We need a cyclone dust collector for joinery shops with several saws and planers on one duct system. Shops like this fight two things: machines that choke when two gates are open, and fine dust hanging in a heated room. The air goes back into the room, so chips have to come out first and fine dust after them. Figure on 400 machines a year at a middle price. It should be solid, with nothing fancy.

It has to pull 4,000 m³/h through the shop's 254 mm (10 inch) duct hose, and the ducting itself costs about 1 kPa at that flow. Supply is 220 V three-phase on 40 A fuses. It will run all day, often with every gate open, and must not trip. The ceiling is 4 m. I can give it 2.2 x 1.8 m of floor, not counting the space to take the chips out. Keep it under 500 kg empty.

One person empties it, so no load of chips to wheel away should be over 35 kg. Up to 25 kg of fine dust may collect before anyone remembers it. Chips go into plastic liners, and those mustn't get sucked up. The filters need cleaning every day without opening anything. People work right beside it, so keep the exhaust noise down. They also want to start it from any machine in the shop. Wood dust builds up static, so all the metalwork has to be earthed.

**Design reasoning**

**What the air demands**

4,000 m³/h in a 254 mm duct is 22 m/s, enough to keep chips moving. The fan must also push through the cyclone, silencers and filters, so I aim higher: 4,500 m³/h at 2.7 kPa. That is 1.25 m³/s × 2,700 Pa = 3.4 kW of air power, or about 5.2 kW at the shaft at 65% efficiency. A 5.6 kW motor suits the supply.

For the fine dust I allow 3 m³ of air a minute through each square metre of cloth. 75 m³/min then needs 25 m².

**Stacked, because the floor is short**

The blower sits on the cyclone, and both stand on four splayed legs. A blower beside the cyclone would add its 780 mm housing to a machine that is already 1.95 m long, and 2.7 m doesn't fit. Stacked, the motor's top comes to 3,440 mm.

The filters hang from the blower's outlet, 1,000 mm from the cyclone's axis and 360 mm outside the feet. Even if 200 kg hung there, 200 × 0.36 = 72 kg·m would face 250 × 0.64 = 160 kg·m. Each foot still has a hole for a floor anchor.

**Getting the chips out of the air**

Air enters a box on the side of a 680 mm barrel. The box slopes down at 8.5°, and a ramp carries its roof on through half a turn, so the stream spirals downward. A 300 mm centre tube takes the air out from below the inlet's floor. Two cones narrow the way down to 220 mm.

Barrel and cones are 2 mm steel. All of this is under suction, and a leak would lift chips into the filters. Every flange therefore has 3 mm foam, and steel washers in the bolt holes stop the squeeze at 2 mm.

**Two drums, not one**

Each drum holds about 130 litres inside its liner, or 26 kg at 200 kg/m³. One drum for the same total would weigh 52 kg full, over the 35 kg limit. So the cone ends in a two-way outlet with a 229 mm hose to each drum.

The drums are 1.2 mm steel with rolled beads, on four casters rated 40 kg each. Three latches hold each lid. Once they are open, the lid lifts 50 mm by shortening its hose. It hangs 30 mm below the drum's rim, so it clears.

A tube reaching into the core of the vortex draws air from behind the liners. Suction there is stronger than in the drums, and that is meant to hold the film down.

**A fan meant not to overload**

Straight radial blades draw more power as the ducts open, and this machine runs with every gate open. The twelve blades curve backward instead, and their estimated power stays under 5.5 kW at any flow, only 2% below the motor's rating. The impeller is 457 mm across and sits directly on the 3,450 rpm shaft, with a tip speed of π × 0.457 × 57.5 = 83 m/s. At that speed a plain steel disc sees about 44 MPa at its bore (0.825 × density × speed²). The blades' pull and the slots they stand in add to that, and must be worked out before the impeller is released.

The centre tube reaches 6 mm into the impeller's eye with 5 mm of air all round. That gap is 6% of the eye's area, and the air that runs back through it must still be worked into the fan estimate. The whole drive lifts out, its impeller through a 480 mm opening.

**Filters that fit under the hanger**

One pleated element 486 mm across and 1,565 mm long has 240 flanks × 36 mm × 1.56 m = 13.5 m² of cloth. One alone would run at 5.6 m/min, and one of twice the length would not fit between hanger and floor. Two run at 2.8 m/min.

Each stands in a pierced cage with a dust bag below. A brush slides on a rod inside the pleats. One cord lifts it 1,430 mm and another brings it back, so nothing is opened. A foam-lined silencer sits in the duct above each canister.

The brush's sleeve is 150 mm long. One of 250 mm would leave only 23 m² of cloth brushed, and this one gives 27 × 1,430 / 1,565 = 24.7 m². The lifting cord pulls 140 mm from the rod, so at a friction of 0.3 a sleeve under 2 × 0.3 × 140 = 84 mm would jam.

Plastic bushes would insulate the brush's steel frame from the rod, so the bushes are bronze. The element's steel caps lie between foam seals, and a leaf spring beside each seal earths its cap.

With all 25 kg of dust in one bag, that canister weighs about 70 kg and the other 45 kg. They hang 335 mm from the middle, and the two L-shaped hangers take the load at 198 mm. The hanger beside the full canister therefore carries some 770 N, and 770 N × 0.59 m = 450 N·m bends its post. Where the post leaves the housing the stress is about 170 MPa. S355 gives a factor of 2.1; S235 would give 1.4.

**Processes for 400 a year**

This volume doesn't pay for press tools.
- Legs, braces, trays and hangers are laser-cut and bent. This asks for holes clear of the bends and open corners.
- Barrel, tubes and cones are rolled from flat blanks and seam-welded, so they curve one way only.
- Lids, silencer shells, bag rings and element caps are spun, with rounded corners in soft steel.
- Gaskets come off steel-rule dies.
- The hub is turned, then bored after the impeller is welded, so that the bore runs true to the disc.
- Weldments are powder-coated last, with threads and earth points masked. These points include the leaf springs, the bush seats in the brush sleeves, the straps at both ends of the guide rods, and the faces where bag ring and cage meet. In each drum they are the two flanges that the band joins, and the foot of the steel ring under the liner with the floor below it. The band comes painted, so its groove is ground bare.

Motor, starter with radio receiver, hoses, clamps, latches, casters, bags, leaf springs and fasteners are bought. Serrated bolts bite through the coat and carry the earth across joints. The hoses' wire carries it on to drums, lids and silencers.

**Order of assembly**

1. Bolt up the stand.
2. Join barrel and large cone, and lower them in on four brackets.
3. Add the blower housing with its centre tube.
4. Build motor, plate and impeller as one unit and lower it in.
5. Bolt on the small cone and chip outlet, then the twin air outlet and the hangers, which share bolts.
6. Add the crossbars and hang the canisters; fit silencers, ducts and bags.
7. Fit the main suction hose, roll in the drums, then connect their lids and liner hoses.
8. Mount the starter, wire it, and check earth and rotation.

**Check against the brief**

- 4,000 m³/h with 1 kPa of ducting: to be tested. The fan estimate is 4,500 m³/h at 2.7 kPa. The ducting takes about 1.3 kPa at that flow, which leaves 1.4 kPa for cyclone, silencers and filters.
- 254 mm hose: met; it goes over a 252.4 mm spigot.
- 220 V on 40 A: met in running, at about 19 A; the starting current against the fuses is to be tested.
- No tripping with all gates open: to be tested with a current reading. Above 19 A, the impeller's diameter must come down.
- 4 m ceiling: met at 3,440 mm. Lifting the drive out raises its top to about 3,580 mm, which leaves little height for a hoist, so the drive must be slung between a fork truck's tines. The truck's raised mast stands higher than the tines, and must still be checked against the ceiling.
- Floor 2.2 x 1.8 m: met at about 1.95 x 1.6 m. The drums roll out on opposite sides, so neither of those sides can stand against a wall.
- Under 500 kg: estimated at 450 kg, to be weighed.
- 35 kg of chips per load: met for ordinary chips, at 26 kg. Packed wet chips could exceed it, from 35 / 0.13 = 270 kg/m³ up. Nothing in the model shows how full a drum is, so a level sensor must be added, set low enough to keep the wettest chips under 35 kg.
- 25 kg of fine dust: the hangers carry it, even in one bag; the bag clamps are to be load-tested.
- Liners stay down: to be tested.
- Cleaning without opening: not shown yet. Nothing is opened, and the brush stops about 65 mm short of the pleats' lower end and 70 mm short of the upper. That leaves 27 × 1,430 / 1,565 = 24.7 m² brushed, and 25 m² is needed at 4,500 m³/h, so each element must get 124 pleats instead of 120. The 430 mm brush also reaches only 8 mm into pleats 36 mm deep; a trial with dust must show whether it needs longer bristles. The brush's sleeve is still to be tried for jamming.
- Fine-dust filtering and exhaust noise: to be tested.
- Remote start: the bought starter has a radio receiver and a hand-held remote; whether it reaches from every machine is to be tested.
- Earthing: to be tested for continuity, at both halves of every drum, the ring under its liner, and every lid, silencer, cleaning brush and filter cap too.
- Middle price: not costed.

Two points stay open. The drums are small for a busy planer, and taller ones would raise everything above them. Changing a filter element means taking its canister down. It weighs 45 kg without dust, so the bag must come off first and a fork truck must hold the canister before it is unbolted. The buyer has yet to be asked how often the drums can be emptied, and whether a fork truck is at hand.

**Heavy lifts and trials**

The model that follows has no truck or slings, and neither lift has been tried. Both lifts, the earthing test, the sleeves' trial for jamming and all else left open above hold up its release.

design.py (build123d, millimetres) builds the pieces and their assembly, and ends with product, the parts list, where each made piece names the folder of its shop programs. Its other words: bodies: what moves as one, the first standing still; joins: how the copies of a body hold; joints: a tree, each at 0 in the pose drawn; stops: copies that meet at the end of a range; couples: gears, screws, belts and cables; cables: drawn only; order: each copy with the way it comes from, and how far; show: about six seconds of the product at work; beside: lies by the product; carries: the load of its use; yearly: how many are made in a year; spec: the ratings, loads, sizes and flows of such a product. Part 1 of 3:

FILE: design.py
"""Two-stage cyclone dust collector, 7.5 hp: blower and cyclone on a bolted stand, two chip drums, two filter canisters."""
from math import asin, atan, cos, degrees, radians, sin, sqrt, tan

from build123d import *
from build123d import SkipClean


# Sheet, gaskets, holes
PLATE, FRAME, BODY, SKIN = 4, 3, 2, 1.2
GASKET, GAP = 3, 2  # foam, free and squeezed
STOP_D, STOP_HOLE = 20, 19.5  # each bolt hole of a gasket grips a washer, on which the flanges close
HOLE_M5, HOLE_M6, HOLE_M8, HOLE_M10, HOLE_M12, HOLE_RIVET = 5.5, 6.6, 9, 11, 13.5, 4.2
SEAM = 0.2  # root gap of a weld

# Stand
FOOT, LEAN, STAND_H = 640, 4.9, 2160
LEG_W, LEG_LIP, LAP_LOW, LAP_TOP = 100, 25, 980, 1140
BRACE_H, BRACE_FLANGE, BRACE_END, LOW_BRACE_TOP = 93, 35, 42, 1235
BOLT_LINE, BRACE_BOLTS, LAP_BOLTS, SPARE_Z = 60, (22, 69), (1006, 1118), 1062
CLIP_LINE, CLIP_Z, TIE_SLOT_Z, TIE_HOLE_Z = 38, 835, 637, 1544
BRACKET_W, BRACKET_LIP, BRACKET_IN, BRACKET_BOLT = 130, 28, 344, (434, 44)
FRAME_IN, FRAME_END, BRACE_PLATE_L = 385, 12, 600  # the upper braces are boxed in and welded into a frame, which the brackets can't twist

# Cyclone; a flange is (outside, bore, bolt circle, bolts or groups of bolts)
BARREL_D, WAIST_D, THROAT_D = 680, 436, 220
WAIST_Z, THROAT_Z = 1721, 1268
BARREL_FLANGE = (760, BARREL_D + 2 * SEAM, 720, 12)
SUPPORT_FLANGE = (*BARREL_FLANGE[:3], 4, -7, 7, 45)  # four groups, with bolts at these angles; a bracket takes two
CONE_FLANGE = (516, WAIST_D + 2 * SEAM, 480, 8)
CHIP_FLANGE = (320, THROAT_D + 2 * SEAM, 292, 6)
TUBE_D, TUBE_L, TUBE_LAP, EYE_GAP = 300, 670, 6, 5  # it reaches into the impeller's eye, with this gap all round
TUBE_FLANGE = (380, TUBE_D + 2 * SEAM, 346, 6)
INLET_X, INLET_Y, INLET_Z, INLET_SIDE, INLET_FALL = -455, -150, 2588, 350, 8.5
INLET_D, INLET_COLLAR_L, INLET_SPIGOT_L, INLET_L = 248, 105, 90, 180  # two lapped tubes; 254 mm (10 inch) hose goes over the outer one
CHIP_DUCT, AIR_DUCT, MAIN_HOSE, DRUM_HOSE = 229, 203, 51, 32  # spigots for 9, 8, 2 and 1 1/4 inch hose
CHIP_BRANCH = (CHIP_DUCT, 40, -20, 215)  # diameter, splay, offset at the flange, length
AIR_BRANCH = (AIR_DUCT, 20, 65, 175)
PORT_Z, PORT_TURN, STUB_L, STUB_WALL = 1960, 45, 55, 1.5
PROBE_L = 290  # reaches the core of the vortex, where the suction is greater than in the drums
MANIFOLD, MANIFOLD_PITCH = (100, 80, 80), 50

# Blower
TRAY_X, TRAY_Y, TRAY_LIP = 780, 900, 40
TRAY_MID, BLOWER_Z, SCROLL_H = -40, 2820, 200
SCROLL_AT, SCROLL_R, TONGUE_R = (-55, 25), 326, 15
OUTLET_Y, OUTLET_W, WINDOW_W, HANGER_BOLT_Y, OUTLET_ROW = -270, 440, 344, 198, 123
OUTLET_BOLTS = [(i * HANGER_BOLT_Y, j * OUTLET_ROW) for i in (-1, 1) for j in (-1, 0, 1)] + [(i * HANGER_BOLT_Y / 3, j * OUTLET_ROW) for i in (-1, 1) for j in (-1, 1)]
MOTOR_FLANGE = (550, 480, 520, 8)  # the opening that the impeller passes
MOTOR_PLATE, MOTOR_LIP, SLING_HOLE, SLING_Z = 590, 45, 16, 28  # a hole in each lip, so that the drive hangs level from a hoist
MOTOR_SPIGOT, MOTOR_PCD, MOTOR_RIM, MOTOR_RIM_T = 230, 265, 300, 12  # IEC 60072 flange FF265
MOTOR_WASHER = (24, 5.5, 2.5)  # outside, width and thickness; under each nut, on the motor's aluminium flange
MOTOR_BACK, MOTOR_FEET = 132, [(x, z) for x in (-108, 108) for z in (89, 229)]  # IEC 132 feet, 216 x 140
MOTOR_BRACKET, MOTOR_NOTCH = (280, 85, 280), (160, 22)  # the notch clears the motor's flange
SHAFT_D, SHAFT_L, SHOULDER_D, NUT_THREAD, KEY = 38, 80, 45, 19.05, (10, 8, 70)  # IEC 132 shaft end, DIN 6885 key, 3/4-16 left-hand stub
HUB_D, HUB_L, HUB_SEAT_D, HUB_SEAT_L, HUB_CHAMFER, KEYWAY_TO = 75, 82, 65, 34, 1, 22.3
HUB_RELIEF, PULLER_R, PULLER = (2, 0.8), 28, (8, 16, 6.8, 21)  # a groove lets the disc seat; two M8 holes take a puller: thread and tap drill, with depths
IMPELLER_D, DISC_T, BLADES, BLADE_H = 457, 5, 12, 65  # balanced to G6.3 after welding and coating
BLADE_IN, BLADE_OUT, BLADE_TRAIL, BLADE_R = 160, 222, 39, 235  # backward-curved: 4,500 m3/h at 2.7 kPa, and under 5.5 kW at any flow
BLADE_TABS = [(0.05, 0.35), (0.65, 1)]  # shares of its length, out to both ends; they stand in slots of disc and ring, and are welded all round from outside

# Filters
CAN_X, CAN_PITCH, CAN_TOP, CAGE_D, CAGE_SEAM_Z = 1000, 670, 2235, 510, 1888
DIAMOND, DIAMOND_COLUMNS, DIAMOND_PITCH, CAGE_TURN = (64, 70), 16, 71, 45
LOWER_ROWS, UPPER_ROWS = (1800, 16), (2113, 3)  # top row, number of rows
ELEMENT_D, ELEMENT_BORE, ELEMENT_L, PLEATS = 486, 414, 1565, 120  # one cartridge fills a cage
STRAP_W, STRAP_PITCH = 30, 485  # two straps keep its pleats spaced
MEDIA, FOLD_R, PANELS = 0.8, 0.1, 4  # spunbond polyester, 14 m2 to an element, pleated in panels on a form and not off the roll
PLEAT_TIP, PLEAT_ROOT, PLEAT_TRIM = 249, 207.3, 12  # radii at which the flanks would meet if the folds were sharp, and the ends' trim allowance
CAP_D, CAP_H, CAP_T = 493, 12, 0.8  # the pleats are potted in a steel cap at each end
ELEMENT_CAP = [(ELEMENT_BORE / 2, 0), (CAP_D / 2, 0), (CAP_D / 2, CAP_H)]
SPIGOT_R, FINGER_L, FINGER_LEAN = 206, 30, 20  # the bag ring and three fingers of the rod strap centre its end caps on the brush
PAD_W, PAD, PAD_GAP = 25, 15, 10  # element gasket, free and squeezed
CONTACT_R, CONTACT_W, CONTACT_T = 240.5, 5, 0.3  # a leaf spring just outside each gasket earths the element's cap
RING_D, RING_STEP, RING_H, RING_BORE, BAG_BOTTOM = 545, 30, 90, 330, 165
RING_FLARE = 3  # keeps the bag clamp on
CAGE_FLANGE, CAGE_FLANGE_T, RING_THREAD = (RING_D, CAGE_D + 2 * SEAM, 525, 6), 5, 5  # six upright screws draw the bag ring against it, and squeeze the gaskets
TOP_D, NECK_H, NECK_CONE, COLLAR_H = 516, 70, (AIR_DUCT, 250, 27), 42
BAG_RING = [(RING_BORE / 2, 0), (SPIGOT_R - 8, 0), (SPIGOT_R, 10), (SPIGOT_R, RING_STEP), (RING_D / 2, RING_STEP), (RING_D / 2, RING_H - 8), (RING_D / 2 + RING_FLARE, RING_H)]
SILENCER_D, SILENCER_SHOULDER_D, SILENCER_H, SILENCER_TAPER, SILENCER_R = 286, 278, 144, 10, 10
SILENCER_SEAM_Z, COLLAR_IN, LINING, LINING_H = 22, 7, 12, 100  # the collars stand this far into the can
SILENCER_POSES = [(11, 128, 23), (8, 140, 52)]  # each floats between two flexible ducts: its lean, the bearing of that, and the free length of its short duct
SILENCER_END = [(AIR_DUCT / 2 + SEAM, 0), (AIR_DUCT / 2 + 10, 0)]
SILENCER_SHELL = [*SILENCER_END, (SILENCER_SHOULDER_D / 2, SILENCER_TAPER), (SILENCER_D / 2, SILENCER_H - SILENCER_SEAM_Z - SEAM)]
SILENCER_CAP = [*SILENCER_END, (SILENCER_D / 2, SILENCER_TAPER), (SILENCER_D / 2, SILENCER_SEAM_Z)]
HANGER_FLANGE, HANGER_L, HANGER_POST, HANGER_ARM = 42, 780, (24, 92), (32, 88)  # widths of the web at tip and heel
BAR_L, BAR_H, BAR_W, BAR_X, BAR_BOLT, CAN_BOLT_Y, TIE_Z = 920, 55, 40, 170, 22, 80, 38
ARM_TURN, ARM_FROM, ARM_TO, ARM_H, ARM_RIVET = -75, 130, 318, 50, 194
CORD_IN, CORD_DOWN, CORD_UP, CORD_Y, SHEAVE_R, AXLE_H = 140, 30, 263, 13, 20, 27
HANDLE_L, RAISE_HANDLE_Z, RETURN_HANDLE_Z = 120, 2095, 650
ROD_D, ROD_TAP, SLEEVE_D, SLEEVE_WALL, SLEEVE_L, SPIDER_D = 12, (6, 19, 5, 24), 18, 2.5, 150, 360
BUSH_D, BUSH_L, BUSH_FLANGE = 14, 12, (20, 1)  # a bronze bush in each end of the sleeve runs dry on the rod, and earths the brush
SPIDER_T, ROD_STRAP_W, RING_STRAP_L = 5, 32, 510
CORD_D, GROMMET_HOLE, GUIDE_HOLE, GUIDE_BORE = 3, 8, 6.4, 3.3  # the cords leave the canister straight, through close nylon guides

# Drums
DRUM_D, DRUM_OFF, DRUM_TURN = 566, 345, 10
DRUM_JOINT, DRUM_RIM, DRUM_FLANGE, DRUM_PORT_Z = 485, 714, 9, 150
CURL_W, CURL_H, DRUM_FOOT = 17, 14, 12  # the rim is curled outward and centres the lid; the foot is rolled in under the floor
LOWER_BEADS, UPPER_BEADS, BEAD_W, BEAD_H = (240, 325), (603,), 22, 4
CASTER_H, WHEEL_D, TRAIL, STEM_L = 75, 50, 18, 20
CASTER_R, FLOOR_D = 250, 556
LID_D, LID_Z, LID_H, LID_COLLAR_H, LID_LIFT = 610, 723, 38, 50, 50
LID = [(CHIP_DUCT / 2 - SKIN, 0), (228, 0), (240, -5), (252, 0), (LID_D / 2, 0), (LID_D / 2, LID_H)]
LATCH_TURNS, LATCH_RIVETS, LATCH_PIVOT, HOOK_Z, HOOK = (-94, -155), (626, 674), (315, 629), 684, (16, 20, 32)
HOOK_RISE, LATCH_LIFT = 30, 6  # the toe points up by this angle, and keeps the latch's loop, which lifts this far to leave it
VACUUM_RING = [(150, 0), (200, 0), (263, 130), (276, 130), (276, 121)]  # its edge is turned down, away from the liner
FILM, CUFF, HOSE_WALL, CLAMP_W = 0.2, 32, 1, 12
RIB_PITCH, RIB_H = 20, 2.5
HOSE_GRIP = 0.3  # a hose or bag is this much tighter than its spigot, on the radius
DUCT_END = 8
SEAL_W, SEAL_SQUEEZE, JOINT_SEAL_W = 20, 3.2, 5

# Controls
PANEL_X, PANEL_TOP, PANEL_KNEE = (-260, 60), 1473, 1215
PANEL_BOLTS = [(-178, 1180), (-28, 1165), (-28, 1193)]
STARTER, STARTER_AT = (160, 250, 145), (-30, 1345)
JUNCTION, JUNCTION_AT = (120, 168, 45), (-182, 1373)
STARTER_SCREWS, JUNCTION_SCREWS = [(x, z) for x in (-55, 55) for z in (-100, 100)], [(0, -60), (0, 60)]
JUNCTION_GLANDS, EARTH_AT = [(27, 15, 25), (-27, 15, 25), (-30, -35, 12)], (30, -35)  # x, z and thread: to the starter, for the supply, for the earth lead
CABLE_D, CABLE_CLIP_X = 16, 200

# Worked out
SLOPE, FALL = tan(radians(LEAN)), tan(radians(INLET_FALL))
BARREL_TOP = BLOWER_Z - FRAME - GAP
CONE_TOP = STAND_H - PLATE - GAP
BLOWER_MID, BLOWER_H = BLOWER_Z + SCROLL_H / 2, SCROLL_H + 2 * TRAY_LIP
MOTOR_Z = BLOWER_Z + SCROLL_H + FRAME + GAP + PLATE
OUTLET_X = TRAY_X / 2 + 2 * FRAME + GAP
HANGER_Z = CAN_TOP + BAR_H
STEP_Z = CAN_TOP - FRAME - 2 * PAD_GAP - ELEMENT_L
RING_Z = STEP_Z + RING_STEP
BRUSH_Z, ROD_TOP = STEP_Z - SKIN, CAN_TOP - FRAME - PLATE
ROD_L = round(ROD_TOP - BRUSH_Z) + 15
BRUSH_TRAVEL = ROD_TOP - BRUSH_Z - SLEEVE_L - 2 * BUSH_FLANGE[1]
CORD_OUT, ARM_W = CORD_UP + 2 * SHEAVE_R, 4 * CORD_Y + 1 + 2 * BODY
LARGE_CONE_Z, SMALL_CONE_Z = (z + GAP / 2 + PLATE + SEAM / 2 for z in (WAIST_Z, THROAT_Z))
LARGE_CONE = (WAIST_D + BODY, BARREL_D, CONE_TOP - 1 - LARGE_CONE_Z)  # small end, large end, height
SMALL_CONE = (THROAT_D + BODY, WAIST_D, WAIST_Z - GAP / 2 - 1 - SMALL_CONE_Z)
LOW = (Align.CENTER, Align.CENTER, Align.MIN)
HIGH = (Align.CENTER, Align.CENTER, Align.MAX)
FLIP, ACROSS = Rot(180, 0, 0), Rot(0, 90, 0)


def up(z):
    return Pos(0, 0, z)


def turn(angle):
    return Rot(0, 0, angle)


def half(z):
    """Half the width of the stand at a height."""
    return FOOT - z * SLOPE


def on_stand(x, z, out=0):
    """A place on the stand's front face, its z axis pointing outward."""
    return Pos(x, -half(z), z) * Rot(90 - LEAN, 0, 0) * up(out)


def on_leg(z, line=BOLT_LINE, out=0):
    """The same place on both faces of the front left leg."""
    return [on_stand(line - half(z), z, out), turn(-90) * on_stand(half(z) - line, z, out)]


def on_round(d, z, angle=0):
    """A place on an upright round wall, its z axis pointing outward."""
    return turn(angle) * Pos(d / 2, 0, z) * ACROSS


def on_cone(size, z, angle=0):
    small, large, height = size
    flare = (large - small) / 2 / height
    return turn(angle) * Pos(small / 2 + z * flare, 0, z) * Rot(0, 90 + degrees(atan(flare)), 0)


def bolt_circle(flange, start=0):
    return [turn(start + k * 360 / flange[3] + angle) * Pos(flange[2] / 2, 0) for k in range(flange[3]) for angle in flange[4:] or [0]]


def pierce(places, d, depth=12):
    """Holes through the sheet that lies at each place."""
    with Locations(*places):
        Cylinder(d / 2, 2 * depth, mode=Mode.SUBTRACT)


def tap(places, size):
    """Blind threads that run along each place's z axis."""
    with Locations(*places):
        Cylinder(size[0] / 2, size[1], align=LOW, mode=Mode.SUBTRACT)
        Cylinder(size[2] / 2, size[3], align=LOW, mode=Mode.SUBTRACT)


def skin(points, depth, t, r):
    """A skin of a bent sheet, at a depth to the left of the points; r is the inside radius of its bends."""
    points = [Vector(p) for p in points]
    lefts = [Vector(a.Y - b.Y, b.X - a.X).normalized() for a, b in zip(points, points[1:])]
    moved = [p + (m + n) * depth / (1 + m.dot(n)) for p, m, n in zip(points, lefts[:1] + lefts, lefts + lefts[-1:])]
    with BuildLine() as line:
        FilletPolyline(*moved, radius=[r + (t - depth if m.cross(n).Z > 0 else depth) for m, n in zip(lefts, lefts[1:])])
    return line.wire()


def strip(points, t, r=None):
    """Section of a bent sheet whose metal lies to the left of the points."""
    with BuildSketch() as section:
        with BuildLine():
            a, b = skin(points, 0, t, r or t), skin(points, t, t, r or t)
            add([a, b])
            Line(a @ 0, b @ 0)
            Line(a @ 1, b @ 1)
        make_face()
    return section.sketch


def fold(plane, points, t, start, end):
    """Adds a bent sheet that runs from start to end along the plane's normal."""
    with BuildSketch(plane.offset(start)) as section:
        add(strip(points, t))
    extrude(section.sketch, amount=end - start, dir=plane.z_dir)


def trim(low, high):
    """Keeps what lies between two planes."""
    split(bisect_by=low, keep=Keep.TOP)
    split(bisect_by=high, keep=Keep.BOTTOM)


def round_sheet(points, holes=(), t=SKIN, r=3 * SKIN):
    """A spun or beaded piece, from the (radius, z) of its outside; a hole is (place, diameter)."""
    with BuildPart() as piece:
        with BuildSketch(Plane.XZ):
            add(strip(points, t, r))
        revolve(axis=Axis.Z)
        for place, d in holes:
            pierce([place], d, 2.5 * t)
    return piece.part


def tube(d, wall, length):
    with BuildPart() as piece:
        with BuildSketch():
            Circle(d / 2)
            Circle(d / 2 - wall, mode=Mode.SUBTRACT)
        extrude(amount=length)
    return piece.part


def flange(size, t=PLATE, hole=HOLE_M8):
    with BuildPart() as piece:
        add(tube(size[0], (size[0] - size[1]) / 2, t))
        pierce(bolt_circle(size), hole)
    return piece.part


def gasket(size):
    return flange(size, GASKET, STOP_HOLE)


def cone(size, t):
    """A rolled cone that stands on its small end, its edges square to the sheet."""
    small, large, height = size
    a, b = Vector(small / 2, 0), Vector(large / 2, height)
    inward = (b - a).normalized().rotate(Axis.Z, 90) * t
    with BuildPart() as piece:
        with BuildSketch(Plane.XZ):
            Polygon(a, b, b + inward, a + inward, align=None)
        revolve(axis=Axis.Z)
    return piece.part


def mouth(size):
    """The free end of a branch, with z pointing out of it. The branch leaves its flange at z = 0 and leans toward +x."""
    d, splay, offset, length = size
    return Pos(offset, 0) * Rot(0, splay, 0) * up(length)


def branch(size):
    """One half of a two-way outlet: a rolled tube that is mitred to the flange and to its twin."""
    d, splay, offset, length = size
    with BuildPart() as core:
        with Locations(mouth(size)):
            Cylinder(d / 2 - SKIN, 2 * length, rotation=(0, 0, 90), align=HIGH)
        trim(Plane.XY.offset(SKIN * sin(radians(splay))), Plane.ZY.offset(-SKIN * cos(radians(splay))))
    with BuildPart() as piece:
        thicken(core.faces().filter_by(GeomType.CYLINDER), amount=SKIN)
    return piece.part


# Stand
def leg(low, top, lips, out=0):
    """The front left leg: an angle with lips, which follows the edge of the stand."""
    edge = Plane((-FOOT, -FOOT, 0), x_dir=(1, 1, -2 * SLOPE), z_dir=(SLOPE, SLOPE, 1))
    spread = 45 + degrees(asin(sin(radians(LEAN)) ** 2)) / 2
    heel, way = Vector(-out / sin(radians(spread)), 0), Vector(1, 0).rotate(Axis.Z, spread)
    tip = heel + way * (LEG_W + 2 * out)
    angle = [tip - way * 2 * FRAME]
    lipped = [tip + way.rotate(Axis.Z, -90) * LEG_LIP, tip]
    with BuildPart() as piece:
        for side, span in ((angle, (-LEG_W, STAND_H + LEG_W)), (lipped, lips)):
            fold(edge, [*side, heel, *[(p.X, -p.Y) for p in reversed(side)]], FRAME, *span)
        trim(Plane.XY.offset(low), Plane.XY.offset(top))
        pierce([p for z in LAP_BOLTS for p in on_leg(z)], HOLE_M10)
        pierce(on_leg(SPARE_Z), HOLE_M8)
    return piece.part


def make_upper_leg():
    with BuildPart() as piece:
        add(leg(LAP_LOW, STAND_H, (LOW_BRACE_TOP + 30, STAND_H - BRACE_H + 10)))
        pierce([p for top in (STAND_H, LOW_BRACE_TOP) for drop in BRACE_BOLTS for p in on_leg(top - drop)], HOLE_M10)
        with Locations(*on_leg(TIE_HOLE_Z, CLIP_LINE)):
            Box(16, 16, 4 * FRAME, mode=Mode.SUBTRACT)
    return piece.part


def make_lower_leg():
    with BuildPart() as piece:
        add(leg(PLATE, LAP_TOP, (-LEG_W, LAP_TOP + LEG_W), FRAME))
        pierce(on_leg(CLIP_Z, CLIP_LINE), HOLE_M10)
        with Locations(*on_leg(TIE_SLOT_Z, CLIP_LINE + 5)):
            Box(30, 6, 4 * FRAME, mode=Mode.SUBTRACT)
    return piece.part


def make_foot():
    with BuildPart() as piece:
        with BuildSketch() as plan:
            Rectangle(LEG_W + 12, LEG_W + 12)
            chamfer(plan.vertices().sort_by(Axis((0, 0, 0), (1, 1, 0)))[-1], 60)
            fillet(plan.vertices(), 6)
            Circle(7, mode=Mode.SUBTRACT)  # for a floor anchor
        extrude(amount=PLATE)
    return piece.part


def brace(top, short, inner=None):
    """A channel that ends short of the stand's edges; its flanges reach in to y = inner, if that is given."""
    low, inset = top - BRACE_H, FRAME / cos(radians(LEAN))
    a, b = inset - half(top), inset - half(low)
    with BuildPart() as piece:
        fold(Plane.YZ, [(inner or a + BRACE_FLANGE, top), (a, top), (b, low), (inner or b + LEG_LIP, low)], FRAME, -FOOT, FOOT)
        for side in (-1, 1):
            end = on_stand(side * (half(top) - short), top) * Rot(0, 0, side * degrees(atan(sin(radians(LEAN)))))
            split(bisect_by=Plane(end * Rot(0, 90 * side, 0)), keep=Keep.BOTTOM)
        pierce([on_stand(side * (half(top - drop) - BOLT_LINE), top - drop) for side in (-1, 1) for drop in BRACE_BOLTS], HOLE_M10)
    return piece.part


BRACKET_HOLES = [Pos(side * BRACKET_BOLT[1], -BRACKET_BOLT[0], STAND_H) for side in (-1, 1)]


def make_upper_brace():
    with BuildPart() as piece:
        add(brace(STAND_H, FRAME_END, -FRAME_IN))
        trim(Plane((0, 0, 0), z_dir=(1, -1, 0)), Plane((0, 0, 0), z_dir=(1, 1, 0)))  # mitres
        pierce(BRACKET_HOLES, HOLE_M8)
    return piece.part


def make_brace_plate():
    with BuildPart() as piece:
        Box(BRACE_PLATE_L, BRACE_H - 2 * FRAME, FRAME, align=LOW)
    return piece.part


def make_lower_brace():
    with BuildPart() as piece:
        add(brace(LOW_BRACE_TOP, BRACE_END))
        pierce([on_stand(x, z) for x, z in PANEL_BOLTS], HOLE_M10)
    return piece.part


def make_cyclone_bracket():
    y = BRACKET_W / 2
    with BuildPart() as piece:
        fold(Plane.YZ, [(-y, BRACKET_LIP), (-y, 0), (y, 0), (y, BRACKET_LIP)], PLATE, BRACKET_IN, half(STAND_H))
        pierce([Pos(BRACKET_BOLT[0], side * BRACKET_BOLT[1]) for side in (-1, 1)] + bolt_circle(SUPPORT_FLANGE)[:2], HOLE_M8)
    return piece.part


def on_panel(at, x=0, z=0):
    """A place on the upright front of the starter plate, its z axis toward the operator."""
    return Pos(at[0] + x, -half(PANEL_KNEE), at[1] + z) * Rot(90, 0, 0)

def make_starter_plate():
    low, knee = LOW_BRACE_TOP - BRACE_H, -half(PANEL_KNEE)
    with BuildPart() as piece:
        fold(Plane.YZ, [(knee, PANEL_TOP), (knee, PANEL_KNEE), (-half(low), low)], FRAME, *PANEL_X)
        pierce([on_stand(x, z) for x, z in PANEL_BOLTS], HOLE_M10)
        pierce([on_panel(STARTER_AT, *p) for p in STARTER_SCREWS] + [on_panel(JUNCTION_AT, *p) for p in JUNCTION_SCREWS], HOLE_M5)
        for x, z, d in JUNCTION_GLANDS:
            pierce([on_panel(JUNCTION_AT, x, z)], 1.6 * d)
        pierce([on_panel(JUNCTION_AT, *EARTH_AT)], 6)
    return piece.part


# Cyclone
def inlet_plane(rise):
    """A plane that falls with the inlet, at a height over the middle of its mouth; its origin is on the cyclone's axis."""
    return Plane(up(INLET_Z + rise + INLET_X * FALL) * Rot(0, INLET_FALL, 0))


def inlet_edges():
    """Where the inside of each side wall of the inlet meets the barrel."""
    return [Vector(-sqrt(BARREL_D**2 / 4 - y**2), y) for y in (INLET_Y + side * (INLET_SIDE / 2 - BODY) for side in (1, -1))]

def make_barrel():
    a, b = inlet_edges()
    with BuildPart() as window:
        with BuildSketch():
            Polygon((0, 0), a * 2, b * 2, align=None)
        extrude(amount=BARREL_TOP)
        trim(inlet_plane(-INLET_SIDE / 2 + 1), inlet_plane(INLET_SIDE / 2 - 1))
    with BuildPart() as piece:
        with Locations(up(STAND_H - PLATE + 1)):
            add(tube(BARREL_D, BODY, BARREL_TOP - STAND_H + PLATE - 2), rotation=(0, 0, 90))
        add(window.part, mode=Mode.SUBTRACT)
    return piece.part


def make_inlet_wall():
    a, b = inlet_edges()
    with BuildPart() as piece:
        fold(Plane.XY, [(a.X - SEAM, a.Y + BODY), (INLET_X, a.Y + BODY), (INLET_X, b.Y - BODY), (b.X, b.Y - BODY)], BODY, 0, BARREL_TOP)
        trim(inlet_plane(-INLET_SIDE / 2), inlet_plane(INLET_SIDE / 2))
        pierce([Pos(INLET_X, INLET_Y, INLET_Z) * ACROSS], INLET_D - 2 * BODY)
    return piece.part


def slanted_circle(d, mode=Mode.ADD):
    """Where a plane of the inlet cuts an upright tube."""
    Ellipse(d / 2 / cos(radians(INLET_FALL)), d / 2, mode=mode)


def make_inlet_plate():
    front, back = (x / cos(radians(INLET_FALL)) for x in (INLET_X, inlet_edges()[1].X - 10))
    with BuildPart() as piece:
        with BuildSketch() as plan:
            with Locations(((front + back) / 2, INLET_Y)):
                Rectangle(back - front, INLET_SIDE)
            fillet(plan.vertices().group_by(Axis.X)[0], 2 * BODY)
            slanted_circle(BARREL_D + 2 * SEAM, Mode.SUBTRACT)
        extrude(amount=BODY)
    return piece.part


def make_air_ramp():  # carries the inlet's roof on through half a turn
    with BuildPart() as piece:
        with BuildSketch():
            slanted_circle(BARREL_D - 2 * BODY - 4 * SEAM)
            slanted_circle(TUBE_D + 6, Mode.SUBTRACT)
            split(bisect_by=Plane.XZ)
        extrude(amount=BODY)
    return piece.part


def make_inlet_collar():
    return tube(INLET_D, BODY, INLET_COLLAR_L)


def make_inlet_spigot():
    return tube(INLET_D + 2 * (SEAM + BODY), BODY, INLET_SPIGOT_L)


def make_barrel_flange():
    return flange(BARREL_FLANGE)


def make_support_flange():
    return flange(SUPPORT_FLANGE)


def make_cone_flange():
    return flange(CONE_FLANGE)


def make_chip_flange():
    return flange(CHIP_FLANGE)


def make_tube_flange():
    return flange(TUBE_FLANGE)


def make_barrel_gasket():
    return gasket(BARREL_FLANGE)


def make_support_gasket():
    return gasket(SUPPORT_FLANGE)


def make_cone_gasket():
    return gasket(CONE_FLANGE)


def make_chip_gasket():
    return gasket(CHIP_FLANGE)


def make_tube_gasket():
    return gasket(TUBE_FLANGE)


def make_motor_gasket():
    return gasket(MOTOR_FLANGE)


def make_centre_tube():
    return tube(TUBE_D, SKIN, TUBE_L)


CONE_PORT = on_cone(LARGE_CONE, PORT_Z - LARGE_CONE_Z, PORT_TURN)


def make_large_cone():
    with BuildPart() as piece:
        add(cone(LARGE_CONE, BODY))
        pierce([CONE_PORT], MAIN_HOSE + 2 * SEAM)
    return piece.part


def make_small_cone():
    return cone(SMALL_CONE, BODY)


def make_chip_branch():
    return branch(CHIP_BRANCH)


def make_main_stub():
    return tube(MAIN_HOSE, STUB_WALL, STUB_L)


def make_suction_probe():
    return tube(MAIN_HOSE, STUB_WALL, PROBE_L)


def make_drum_stub():
    return tube(DRUM_HOSE, STUB_WALL, STUB_L)


MANIFOLD_HOLE = Pos(0, MANIFOLD[1] / 2) * Rot(-90, 0, 0)


def make_manifold():
    with BuildPart() as piece:
        with BuildSketch():
            RectangleRounded(*MANIFOLD[:2], 2 * BODY)
            offset(amount=-BODY, mode=Mode.SUBTRACT)
        extrude(amount=MANIFOLD[2] / 2, both=True)
        pierce([MANIFOLD_HOLE], HOLE_M8)
    return piece.part


def manifold_end(xs, d):
    with BuildPart() as piece:
        with BuildSketch():
            RectangleRounded(*MANIFOLD[:2], 2 * BODY)
        extrude(amount=BODY)
        pierce([Pos(x, 0) for x in xs], d + 2 * SEAM)
    return piece.part


def make_manifold_top():
    return manifold_end([0], MAIN_HOSE)


def make_manifold_bottom():
    return manifold_end([-MANIFOLD_PITCH / 2, MANIFOLD_PITCH / 2], DRUM_HOSE)


# Blower
def tray(x, y, lip, t, notch):
    """A plate with its four edges turned up; each lip stops a notch short of the corner."""
    with BuildPart() as piece:
        fold(Plane.YZ, [(-y / 2, lip), (-y / 2, 0), (y / 2, 0), (y / 2, lip)], t, notch - x / 2, x / 2 - notch)
        fold(Plane.XZ, [(-x / 2, lip), (-x / 2, 0), (x / 2, 0), (x / 2, lip)], t, notch - y / 2, y / 2 - notch)
    return piece.part


def blower_tray(bore, circles, side):
    """side is 1 with the lips up, and -1 for the tray that is fitted upside down."""
    with BuildPart() as piece:
        with Locations((0, side * TRAY_MID)):
            add(tray(TRAY_X, TRAY_Y, TRAY_LIP, FRAME, 2 * FRAME))
        pierce([Pos()], bore)
        pierce(circles + [Pos(TRAY_X / 2, side * (OUTLET_Y + y), z - SCROLL_H / 2) * ACROSS for y, z in OUTLET_BOLTS if z > 0], HOLE_M8)
    return piece.part


MOTOR_PLATE_TURN = turn(180 / MOTOR_FLANGE[3])
MOTOR_PLATE_HOLES = [MOTOR_PLATE_TURN * p for p in bolt_circle(MOTOR_FLANGE)]
MOTOR_HOLES = bolt_circle((0, 0, MOTOR_PCD, 4), 45)


def make_upper_tray():
    return blower_tray(MOTOR_FLANGE[1], MOTOR_PLATE_HOLES, 1)


def make_lower_tray():
    return blower_tray(TUBE_D + 2, bolt_circle(BARREL_FLANGE) + bolt_circle(TUBE_FLANGE), -1)


def make_scroll():
    """Outside skin: tongue, first arc, wide quarter arc, and the straight to the outlet."""
    near, far, centre = OUTLET_Y - WINDOW_W / 2 - BODY, OUTLET_Y + WINDOW_W / 2 + BODY, Vector(SCROLL_AT)
    wide, rise = centre.Y - near, far + TONGUE_R - centre.Y
    tongue = centre + (sqrt((SCROLL_R + TONGUE_R) ** 2 - rise**2), rise)
    start = degrees(asin(rise / (SCROLL_R + TONGUE_R)))
    with BuildPart() as piece:
        with BuildSketch():
            with BuildLine():
                for depth in (0, BODY):
                    nose = CenterArc(tongue, TONGUE_R + depth, 180 + start, 90 - start)
                    CenterArc(centre, SCROLL_R - depth, start, 180 - start)
                    quarter = CenterArc(centre + (wide - SCROLL_R, 0), wide - depth, 180, 90)
                    Line(nose @ 1, (TRAY_X / 2, far - depth))
                    Line(quarter @ 1, (TRAY_X / 2, near + depth))
                Line((TRAY_X / 2, far), (TRAY_X / 2, far - BODY))
                Line((TRAY_X / 2, near), (TRAY_X / 2, near + BODY))
            make_face()
        extrude(amount=SCROLL_H, dir=(0, 0, 1))
    return piece.part


def outlet_plate(t, window=True, hole=HOLE_M8):
    with BuildPart() as piece:
        with BuildSketch():
            RectangleRounded(OUTLET_W, BLOWER_H, FRAME)
            if window:
                RectangleRounded(WINDOW_W, SCROLL_H - 4 * FRAME, FRAME, mode=Mode.SUBTRACT)
        extrude(amount=t)
        pierce([Pos(p) for p in OUTLET_BOLTS], hole)
    return piece.part


def make_outlet_frame():
    return outlet_plate(FRAME)


def make_outlet_gasket():
    return outlet_plate(GASKET, hole=STOP_HOLE)


def make_outlet_flange():
    d, splay, offset, length = AIR_BRANCH
    bore = d / 2 - SKIN - 1
    with BuildPart() as piece:
        add(outlet_plate(FRAME, window=False))
        with BuildSketch(), Locations((-offset, 0), (offset, 0)):
            Ellipse(bore / cos(radians(splay)), bore)
        extrude(amount=FRAME, mode=Mode.SUBTRACT)
    return piece.part


def make_outlet_branch():
    return branch(AIR_BRANCH)


def make_motor_plate():
    with BuildPart() as piece:
        add(tray(MOTOR_PLATE, MOTOR_PLATE, MOTOR_LIP, PLATE, 2 * PLATE))
        pierce([Pos()], MOTOR_SPIGOT + 1)
        pierce([on_round(MOTOR_PLATE, SLING_Z, 90 * k) for k in range(4)], SLING_HOLE)
        pierce(MOTOR_PLATE_HOLES, HOLE_M8)
        pierce(MOTOR_HOLES, HOLE_M12)
    return piece.part


def on_motor_back(x, z):
    return Pos(x, MOTOR_BACK, z) * Rot(90, 0, 0)


def make_motor_bracket():
    width, depth, height = MOTOR_BRACKET
    x, back = width / 2, MOTOR_BACK + depth
    with BuildPart() as piece:
        fold(Plane.XY, [(-x, back), (-x, MOTOR_BACK), (x, MOTOR_BACK), (x, back)], PLATE, 0, height)
        with BuildSketch(Plane.XZ.offset(-MOTOR_BACK)):
            RectangleRounded(MOTOR_NOTCH[0], 2 * MOTOR_NOTCH[1], 2 * PLATE)
        extrude(amount=-PLATE, mode=Mode.SUBTRACT)
        pierce([on_motor_back(*p) for p in MOTOR_FEET], 12)
        pierce([Pos(side * x, MOTOR_BACK + depth / 2, height - 35) * ACROSS for side in (-1, 1)], 20)  # lifting eyes
    return piece.part


PULLER_HOLES = [Pos(0, side * PULLER_R) for side in (-1, 1)]


def make_hub():
    with BuildPart() as piece:
        Cylinder(HUB_SEAT_D / 2, HUB_L, align=LOW)
        Cylinder(HUB_D / 2, HUB_L - HUB_SEAT_L, align=LOW)
        Hole(SHAFT_D / 2)
        chamfer(piece.edges().filter_by(GeomType.CIRCLE).filter_by(lambda e: not 1 < e.center().Z < HUB_L - 1), HUB_CHAMFER)
        with Locations(up(HUB_L - HUB_SEAT_L)):
            add(tube(HUB_SEAT_D, HUB_RELIEF[1], HUB_RELIEF[0]), mode=Mode.SUBTRACT)
        Box(KEYWAY_TO, KEY[0], 2 * HUB_L, align=(Align.MIN, Align.CENTER, Align.CENTER), mode=Mode.SUBTRACT)
        tap(PULLER_HOLES, PULLER)
    return piece.part


def blade_plan(spans):
    """Stretches of a blade, seen along the shaft."""
    with BuildSketch() as plan:
        for span in spans:
            with BuildLine():
                arc = RadiusArc((BLADE_IN, 0), Vector(BLADE_OUT, 0).rotate(Axis.Z, -BLADE_TRAIL), BLADE_R, mode=Mode.PRIVATE)
                face = [arc @ share for share in span]
                back = [arc.arc_center + (p - arc.arc_center) * (1 - PLATE / BLADE_R) for p in face]
                RadiusArc(*face, BLADE_R)
                RadiusArc(*back, BLADE_R - PLATE)
                Line(face[0], back[0])
                Line(face[1], back[1])
            make_face()
    return plan.sketch


def impeller_plate(bore, t):
    with BuildSketch() as slots:
        add(blade_plan(BLADE_TABS))
        offset(amount=SEAM, kind=Kind.INTERSECTION)
    with BuildPart() as piece:
        with BuildSketch():
            Circle(IMPELLER_D / 2)
            Circle(bore / 2, mode=Mode.SUBTRACT)
            with PolarLocations(0, BLADES):
                add(slots.sketch, mode=Mode.SUBTRACT)
        extrude(amount=t)
    return piece.part


def make_impeller_disc():
    return impeller_plate(HUB_SEAT_D + 2 * SEAM, DISC_T)


def make_impeller_ring():
    return impeller_plate(TUBE_D + 2 * EYE_GAP, FRAME)


def make_blade():
    with BuildPart() as piece:
        extrude(blade_plan([(0, 1)]), BLADE_H, dir=(0, 0, 1))
        extrude(up(-FRAME) * blade_plan(BLADE_TABS), FRAME + BLADE_H + DISC_T, dir=(0, 0, 1))
    return piece.part


# Filters
def make_left_hanger():
    """Its heel is the origin; the post rises along z and the arm runs along x."""
    height, bend = BLOWER_MID + BLOWER_H / 2 - HANGER_Z, 2 * PLATE
    edge = OUTLET_W / 2 - HANGER_BOLT_Y
    with BuildPart() as piece:
        fold(Plane.XY, [(0, HANGER_FLANGE), (0, 0), (2 * bend, 0)], PLATE, bend, height)
        fold(Plane.YZ, [(0, 2 * bend), (0, 0), (HANGER_FLANGE, 0)], PLATE, bend, HANGER_L)
        with BuildSketch(Plane.XZ) as web:
            Polygon((bend, bend), (HANGER_L, bend), (HANGER_L, HANGER_ARM[0]), (HANGER_POST[1], HANGER_ARM[1]), (HANGER_POST[0], height), (bend, height), align=None)
            fillet(web.vertices().sort_by_distance((HANGER_POST[1], HANGER_ARM[1]))[0], 15)
        extrude(amount=-PLATE)
        pierce([Pos(0, edge, z) * ACROSS for z in [TIE_Z] + [BLOWER_MID + z - HANGER_Z for y, z in OUTLET_BOLTS[:3]]], HOLE_M8)
        pierce([Pos(CAN_X + side * (BAR_X - BAR_BOLT) - OUTLET_X, edge) for side in (-1, 1)], HOLE_M10)
    return piece.part


def make_right_hanger():
    with BuildPart() as piece:
        add(make_left_hanger().mirror(Plane.XZ))
    return piece.part


def crossbar(length, width):
    with BuildPart() as piece:
        fold(Plane.XZ, [(width, BAR_H), (0, BAR_H), (0, 0), (width, 0)], FRAME, -length / 2, length / 2)
    return piece.part


def make_short_crossbar():
    with BuildPart() as piece:
        add(crossbar(OUTLET_W, LEG_LIP))
        pierce([Pos(0, side * HANGER_BOLT_Y, BAR_H / 2) * ACROSS for side in (-1, 1)], HOLE_M8)
    return piece.part


def make_long_crossbar():
    with BuildPart() as piece:
        add(crossbar(BAR_L, BAR_W))
        pierce([Pos(BAR_BOLT, side * HANGER_BOLT_Y, BAR_H) for side in (-1, 1)], HOLE_M10)
        pierce([Pos(BAR_BOLT, side * CAN_PITCH / 2 + y) for side in (-1, 1) for y in (-CAN_BOLT_Y, CAN_BOLT_Y)], HOLE_M8)
    return piece.part


CAN_HOLES = [Pos(side * (BAR_X - BAR_BOLT), y) for side in (-1, 1) for y in (-CAN_BOLT_Y, CAN_BOLT_Y)]
ARM_HOLES = [Pos(ARM_RIVET, y) for y in (-CORD_Y, CORD_Y)]
CORD_HOLES = [Pos(CORD_IN, CORD_Y), Pos(CORD_UP, -CORD_Y), Pos(CORD_OUT, CORD_Y), Pos(CORD_OUT, -CORD_Y)]
ARM, RETURN_HOLE = turn(ARM_TURN), CORD_HOLES[1]
RING_SCREWS = bolt_circle(CAGE_FLANGE, 30)
RING_HOLES = [(FLIP * up(-RING_STEP) * p, d) for places, d in ((RING_SCREWS, HOLE_M5), ([RETURN_HOLE], GUIDE_HOLE)) for p in places]


def make_canister_top():
    with BuildPart() as piece:
        add(tube(TOP_D, (TOP_D - NECK_CONE[1]) / 2 + FRAME, FRAME))
        pierce(CAN_HOLES, HOLE_M8)
        pierce([ARM * p for p in ARM_HOLES], HOLE_RIVET)
        pierce([ARM * CORD_HOLES[0]], GUIDE_HOLE)
    return piece.part


def make_neck_cone():
    return cone(NECK_CONE, SKIN)


def make_duct_collar():
    return tube(AIR_DUCT, SKIN, COLLAR_H)


def cage_flange_blank():
    with BuildPart() as piece:
        add(tube(RING_D, (RING_D - CAGE_FLANGE[1]) / 2, CAGE_FLANGE_T))
        pierce([RETURN_HOLE], GROMMET_HOLE)
    return piece.part


def make_cage_flange():
    with BuildPart() as piece:
        add(cage_flange_blank())
        pierce(RING_SCREWS, RING_THREAD)
    return piece.part


def make_bag_ring():
    return round_sheet(BAG_RING, RING_HOLES)


def cage(low, top, rows):
    """A rolled shell, in bands of four rows. The seam lies at +x, where the diamonds are left out."""
    step = 360 / DIAMOND_COLUMNS
    places = [on_round(CAGE_D, rows[0] - row * DIAMOND_PITCH, step * (k + row % 2 / 2)) for row in range(rows[1]) for k in range(DIAMOND_COLUMNS) if k or row % 2]
    levels = [top, *[rows[0] - (row - 0.5) * DIAMOND_PITCH for row in range(2, rows[1], 4)], low]
    with BuildPart() as punch:
        with BuildSketch():
            Polygon((DIAMOND[1] / 2, 0), (0, DIAMOND[0] / 2), (-DIAMOND[1] / 2, 0), (0, -DIAMOND[0] / 2))
        extrude(amount=6, both=True)
    cutters = [place * punch.part for place in places]
    with SkipClean(), BuildPart() as piece:
        add([up(b) * tube(CAGE_D, SKIN, a - b) for a, b in zip(levels, levels[1:])], clean=False)
        add(cutters, clean=False, mode=Mode.SUBTRACT)
    return piece.part


def make_upper_cage():
    return cage(CAGE_SEAM_Z, CAN_TOP - FRAME, UPPER_ROWS)


def make_lower_cage():
    return cage(STEP_Z + 1, CAGE_SEAM_Z - SEAM, LOWER_ROWS)


def pleats():
    """The corners of one panel, which lies about +x. Its end flanks are radial, and are bonded flat on those of the next panels."""
    count = PLEATS // PANELS
    corners = [Vector(PLEAT_ROOT if k % 2 else PLEAT_TIP, 0).rotate(Axis.Z, (k - count) * 180 / PLEATS) for k in range(2 * count + 1)]
    first, last = (corners[k].normalized() * (PLEAT_ROOT - PLEAT_TRIM) for k in (0, -1))
    return [first, *corners, last]


def make_pleat_panel():
    with BuildPart() as piece:
        with BuildSketch():
            add(strip(pleats(), MEDIA, FOLD_R))
            split(bisect_by=Plane.YZ.offset((ELEMENT_BORE / 2 + MEDIA) * cos(radians(180 / PANELS))))
        extrude(amount=ELEMENT_L - 2 * CAP_T, dir=(0, 0, 1))
    return piece.part

def make_element_cap():
    return round_sheet(ELEMENT_CAP, t=CAP_T, r=3 * CAP_T)


def make_element_strap():
    return tube(ELEMENT_D + 2 * MEDIA, MEDIA, STRAP_W)


def make_rod_strap():
    """Three arms under the canister's top. Their ends hang down and lean inward, and lead the element onto the axis."""
    heel = Vector(SPIGOT_R + FRAME, 0)
    with BuildPart() as piece:
        for angle in (60, 180, 300):
            fold(Plane.XZ.rotated((0, 0, angle)), [heel + Vector(0, -FINGER_L).rotate(Axis.Z, -FINGER_LEAN), heel, (0, 0)], PLATE, -ROD_STRAP_W / 2, ROD_STRAP_W / 2)
        pierce([Pos()], HOLE_M6)
    return piece.part


def make_guide_rod():
    with BuildPart() as piece:
        Cylinder(ROD_D / 2, ROD_L, align=HIGH)
        tap([FLIP], ROD_TAP)
    return piece.part


SLEEVE_ENDS = [Pos(), up(SLEEVE_L) * FLIP]


def make_brush_sleeve():
    with BuildPart() as piece:
        add(tube(SLEEVE_D, SLEEVE_WALL, SLEEVE_L))
        with Locations(*SLEEVE_ENDS):
            Cylinder(BUSH_D / 2, BUSH_L + 2, align=LOW, mode=Mode.SUBTRACT)
    return piece.part

def make_brush_spider():
    with BuildPart() as piece:
        with BuildSketch():
            Circle(SPIDER_D / 2)
            Circle(SPIDER_D / 2 - 18, mode=Mode.SUBTRACT)
            Rectangle(SPIDER_D - 18, 4 * CORD_Y)
            Rectangle(20, SPIDER_D - 18)
        extrude(amount=SPIDER_T)
        pierce([Pos()], SLEEVE_D + 2 * SEAM)
        pierce([CORD_HOLES[0], Pos(CORD_DOWN, -CORD_Y)], CORD_D + 2)
    return piece.part


AXLES = [Pos(x, 0, AXLE_H) * Rot(90, 0, 0) for x in (CORD_IN + SHEAVE_R, CORD_UP + SHEAVE_R, CORD_DOWN + SHEAVE_R, CORD_UP - SHEAVE_R)]  # two in the arm, two in the ring strap


def sheave_channel(start, end, axles):
    y = ARM_W / 2
    with BuildPart() as piece:
        fold(Plane.YZ, [(-y, ARM_H), (-y, 0), (y, 0), (y, ARM_H)], BODY, start, end)
        pierce(axles, HOLE_M6, ARM_W)
    return piece.part


def make_cleaner_arm():
    with BuildPart() as piece:
        add(sheave_channel(ARM_FROM, ARM_TO, AXLES[:2]))
        pierce(ARM_HOLES, HOLE_RIVET)
        pierce(CORD_HOLES[:1], GROMMET_HOLE + 4)  # clears the cord guide in the canister's top
        pierce(CORD_HOLES[1:], GROMMET_HOLE)
    return piece.part


def make_ring_strap():  # fitted open side down, it holds the rod's foot and roofs the return cord's sheaves
    with BuildPart() as piece:
        add(sheave_channel(-RING_STRAP_L / 2, RING_STRAP_L / 2, AXLES[2:]))
        pierce([Pos()], ROD_D + 1)
        pierce([Pos(CORD_DOWN, CORD_Y)], GROMMET_HOLE)
    return piece.part


def make_silencer_shell():
    return round_sheet(SILENCER_SHELL, r=SILENCER_R)


def make_silencer_cap():
    return round_sheet(SILENCER_CAP, r=SILENCER_R)


def make_silencer_lining():  # drawn as a cylinder, though the foam springs out to the shell's draft
    return tube(SILENCER_SHOULDER_D, LINING, LINING_H)


# Drums
def beads(heights):
    return [(DRUM_D / 2 + rise, z + side * BEAD_W / 2) for z in heights for side, rise in ((-1, 0), (0, BEAD_H), (1, 0))]


DRUM_R, JOINT_LOW, JOINT_TOP = DRUM_D / 2, DRUM_JOINT - GAP / 2 - SKIN, DRUM_JOINT + GAP / 2 + SKIN
LOWER_DRUM = [(DRUM_R - DRUM_FOOT, CASTER_H - SKIN), (DRUM_R, CASTER_H - SKIN), *beads(LOWER_BEADS), (DRUM_R, JOINT_LOW), (DRUM_R + DRUM_FLANGE, JOINT_LOW)]
CURL = [(DRUM_R + r, DRUM_RIM - z) for r, z in ((0, SKIN), (CURL_W - SKIN, SKIN), (CURL_W - SKIN, CURL_H), (2, CURL_H))]
UPPER_DRUM = [(DRUM_R + DRUM_FLANGE, JOINT_TOP), (DRUM_R, JOINT_TOP), *beads(UPPER_BEADS), *CURL]
DRUM_PORT = on_round(DRUM_D, DRUM_PORT_Z, 20)
LATCHES = [turn(120 * k) for k in range(3)]
LATCH_HOLES = [t * on_round(DRUM_D, z) for t in LATCHES for z in LATCH_RIVETS]
CASTERS = [Pos(p.position) for p in bolt_circle((0, 0, 2 * CASTER_R, 4))]
LOWER_DRUM_HOLES, UPPER_DRUM_HOLES = [(DRUM_PORT, DRUM_HOSE + 2 * SEAM)], [(p, HOLE_RIVET) for p in LATCH_HOLES]
VACUUM_HOLES = [(on_cone((2 * VACUUM_RING[1][0], 2 * VACUUM_RING[2][0], VACUUM_RING[2][1]), 65, angle), 12) for angle in range(0, 360, 60)]


def make_lower_drum():
    return round_sheet(LOWER_DRUM, LOWER_DRUM_HOLES)


def make_upper_drum():
    return round_sheet(UPPER_DRUM, UPPER_DRUM_HOLES)


def make_drum_floor():
    with BuildPart() as piece:
        Cylinder(FLOOR_D / 2, BODY, align=LOW)
        pierce(CASTERS, HOLE_M10)
    return piece.part


def make_vacuum_ring():
    return round_sheet(VACUUM_RING, VACUUM_HOLES)


def make_lid():
    return round_sheet(LID)


def make_lid_collar():
    return tube(CHIP_DUCT, SKIN, LID_COLLAR_H)


def make_lid_hook():
    reach, width, height = HOOK
    with BuildPart() as piece:
        fold(Plane.XZ, [(0, height), (0, 0), Vector(reach, 0).rotate(Axis.Z, HOOK_RISE)], BODY, -width / 2, width / 2)
    return piece.part


# Bought parts
WELD_NUT_H = 8
HEX = {6: (10, 4, 7), 10: (16, 6.4, 11.4), 12: (18, 7.5, 14.4)}  # across flats, head, lock nut
SERRATED = {8: (13, 18, 8, 1.25), 10: (15, 22, 10, 1.5)}  # DIN 6921 and 6923: across flats, flange, height, pitch; their teeth are left out


def hexagon(flats, height, bore=0):
    with BuildPart() as piece:
        with BuildSketch():
            RegularPolygon(flats / 2, 6, major_radius=False)
            if bore:
                Circle(bore / 2, mode=Mode.SUBTRACT)
        extrude(amount=height)
    return piece.part


def make_bolt(d, length):
    with BuildPart() as piece:
        add(hexagon(*HEX[d][:2]))
        Cylinder(d / 2, length, align=HIGH)
    return piece.part


def make_lock_nut(d):
    flats, _, height = HEX[d]
    with BuildPart() as piece:
        add(hexagon(flats, 0.74 * height, d))
        add(tube(0.9 * flats, (0.9 * flats - d) / 2, height))
    return piece.part


def flanged(flats, rim, height, bore):
    with BuildPart() as piece:
        add(hexagon(flats, height, bore))
        add(tube(rim, (rim - bore) / 2, 2))
    return piece.part


def make_weld_nut():
    return flanged(13, 22, WELD_NUT_H, 8)


def make_flange_nut(d):
    return flanged(*SERRATED[d][:3], d)


def make_flange_bolt(d, length):
    with BuildPart() as piece:
        add(make_flange_nut(d))
        with Locations(up(-length)):
            Cylinder(d / 2, length + SERRATED[d][2], align=LOW)
    return piece.part


def revolved(*outline):
    """A solid from the (radius, z) of its section."""
    with BuildPart() as piece:
        with BuildSketch(Plane.XZ):
            Polygon(*outline, align=None)
        revolve(axis=Axis.Z)
    return piece.part


def make_screw(d, length):
    return revolved((0, -length), (d / 2, -length), (d / 2, 0), (0.95 * d, 0), (0.95 * d, d / 3), (0.6 * d, 0.74 * d), (0, 0.74 * d))


def make_rivet(grip):
    head = [(2, 0), (3.5, 0), (2.4, 1.7), (0, 2.4)]
    return revolved(*head, *[(r, -grip - z) for r, z in reversed(head)])


def make_brush_bush():
    bore, seat, (rim, t) = ROD_D / 2 + 0.05, BUSH_D / 2 + 0.02, BUSH_FLANGE
    return revolved((bore, -t), (rim / 2, -t), (rim / 2, 0), (seat, 0), (seat, BUSH_L - t), (bore, BUSH_L - t))


def make_cord_guide(grip):
    bore, r = GUIDE_BORE / 2, GUIDE_HOLE / 2
    return revolved((bore, 1.6), (4, 1.6), (4, 0), (r, 0), (r, -grip), (r + 0.3, -grip), (r - 0.5, -grip - 4), (bore, -grip - 4))


def make_motor():
    spigot, rim = MOTOR_SPIGOT / 2, MOTOR_RIM / 2
    with BuildPart() as piece:
        add(revolved((0, 6), (spigot - 15, 6), (spigot - 15, -PLATE), (spigot, -PLATE), (spigot, 0), (rim, 0), (rim, MOTOR_RIM_T), (108, MOTOR_RIM_T), (108, 305), (131, 305), (131, 412), (0, 412)))
        fillet(piece.edges().sort_by(Axis.Z)[-1], 36)
        with BuildSketch(Plane.XY.offset(62)), PolarLocations(114, 32):  # cooling fins
            Rectangle(22, 4)
        extrude(amount=243)
        with BuildSketch(Plane.XY.offset(412)), GridLocations(22, 22, 6, 6):  # cowl grille
            Rectangle(16, 16)
        extrude(amount=-6, mode=Mode.SUBTRACT)
        with Locations((0, MOTOR_BACK - 6, 159)):  # feet
            Box(250, 12, 180)
        with Locations((0, MOTOR_BACK - 20, 159)):
            Box(130, 30, 180)
        with BuildSketch(Plane.XZ.offset(95)), Locations((0, 222)):  # terminal box
            RectangleRounded(124, 124, 14)
        extrude(amount=95)
        with Locations(Pos(-62, -155, 245) * ACROSS):  # cable gland
            Cylinder(16, 44)
        pierce(MOTOR_HOLES, 14.5)
        pierce([on_motor_back(*p) for p in MOTOR_FEET], 12)
        pierce([Pos()], SHOULDER_D + 0.1, 120)
    return piece.part


def make_key():
    with BuildPart() as piece:
        with BuildSketch(Plane.YZ.offset(SHAFT_D / 2 - 5)), Locations((0, -SHAFT_L / 2)):
            SlotOverall(KEY[2], KEY[0], rotation=90)
        extrude(amount=KEY[1])
    return piece.part


THREAD_L, WASHER_T, NUT_H = 28, 5, 16


def make_motor_shaft():
    r, seat = NUT_THREAD / 2, SHAFT_D / 2 - 0.005
    with BuildPart() as piece:
        add(revolved((0, 119.9), (SHOULDER_D / 2, 119.9), (SHOULDER_D / 2, 0), (seat, 0), (seat, -SHAFT_L), (r, -SHAFT_L), (r, -SHAFT_L - THREAD_L), (0, -SHAFT_L - THREAD_L)))
        add(make_key(), mode=Mode.SUBTRACT)
    return piece.part


def hose(d, start, end, bow=None, part=slice(None)):
    """A ribbed flexible hose between the mouths of two spigots; its cuffs lie over them."""
    a, b = Plane(start), Plane(end)
    with BuildLine() as line:
        Line(a.origin - a.z_dir * CUFF, a.origin)
        Spline(a.origin, b.origin, tangents=(a.z_dir, -b.z_dir), tangent_scalars=bow)
        Line(b.origin, b.origin - b.z_dir * CUFF)
    path = line.wire()
    steps = 2 * round((path.length - 2 * CUFF) / RIB_PITCH)
    rings = [(0, 0), *[(CUFF + (path.length - 2 * CUFF) * k / steps, k % 2 * RIB_H) for k in range(steps + 1)], (path.length, 0)]
    across = a.z_dir.cross(b.origin - a.origin + b.z_dir)
    planes = [(Plane(path @ (s / path.length), z_dir=(way := path % (s / path.length)), x_dir=across.cross(way)), rise) for s, rise in rings[part]]
    outer, inner = ([Wire.make_circle(d / 2 + rise + wall, p) for p, rise in planes] for wall in (HOSE_WALL, -HOSE_GRIP))
    ends = [Face(outer[k], [inner[k]]) for k in (0, -1)]
    return Solid(Shell([*Shell.make_loft(outer, ruled=True).faces(), *Shell.make_loft(inner, ruled=True).faces(), *ends]))


def make_suction_hose():
    a, b = (Plane(p * up(STUB_L - CUFF)) for p in MAIN_STUBS)
    with BuildPart() as piece:
        with BuildLine():
            FilletPolyline(a.origin, a.origin + a.z_dir * 110, (380, 345, 1440), (570, 370, 1360), b.origin + b.z_dir * 180, b.origin, radius=80)
        with BuildSketch(a):
            Circle(MAIN_HOSE / 2 + HOSE_WALL)
            Circle(MAIN_HOSE / 2 - HOSE_GRIP, mode=Mode.SUBTRACT)
        sweep()
    return piece.part
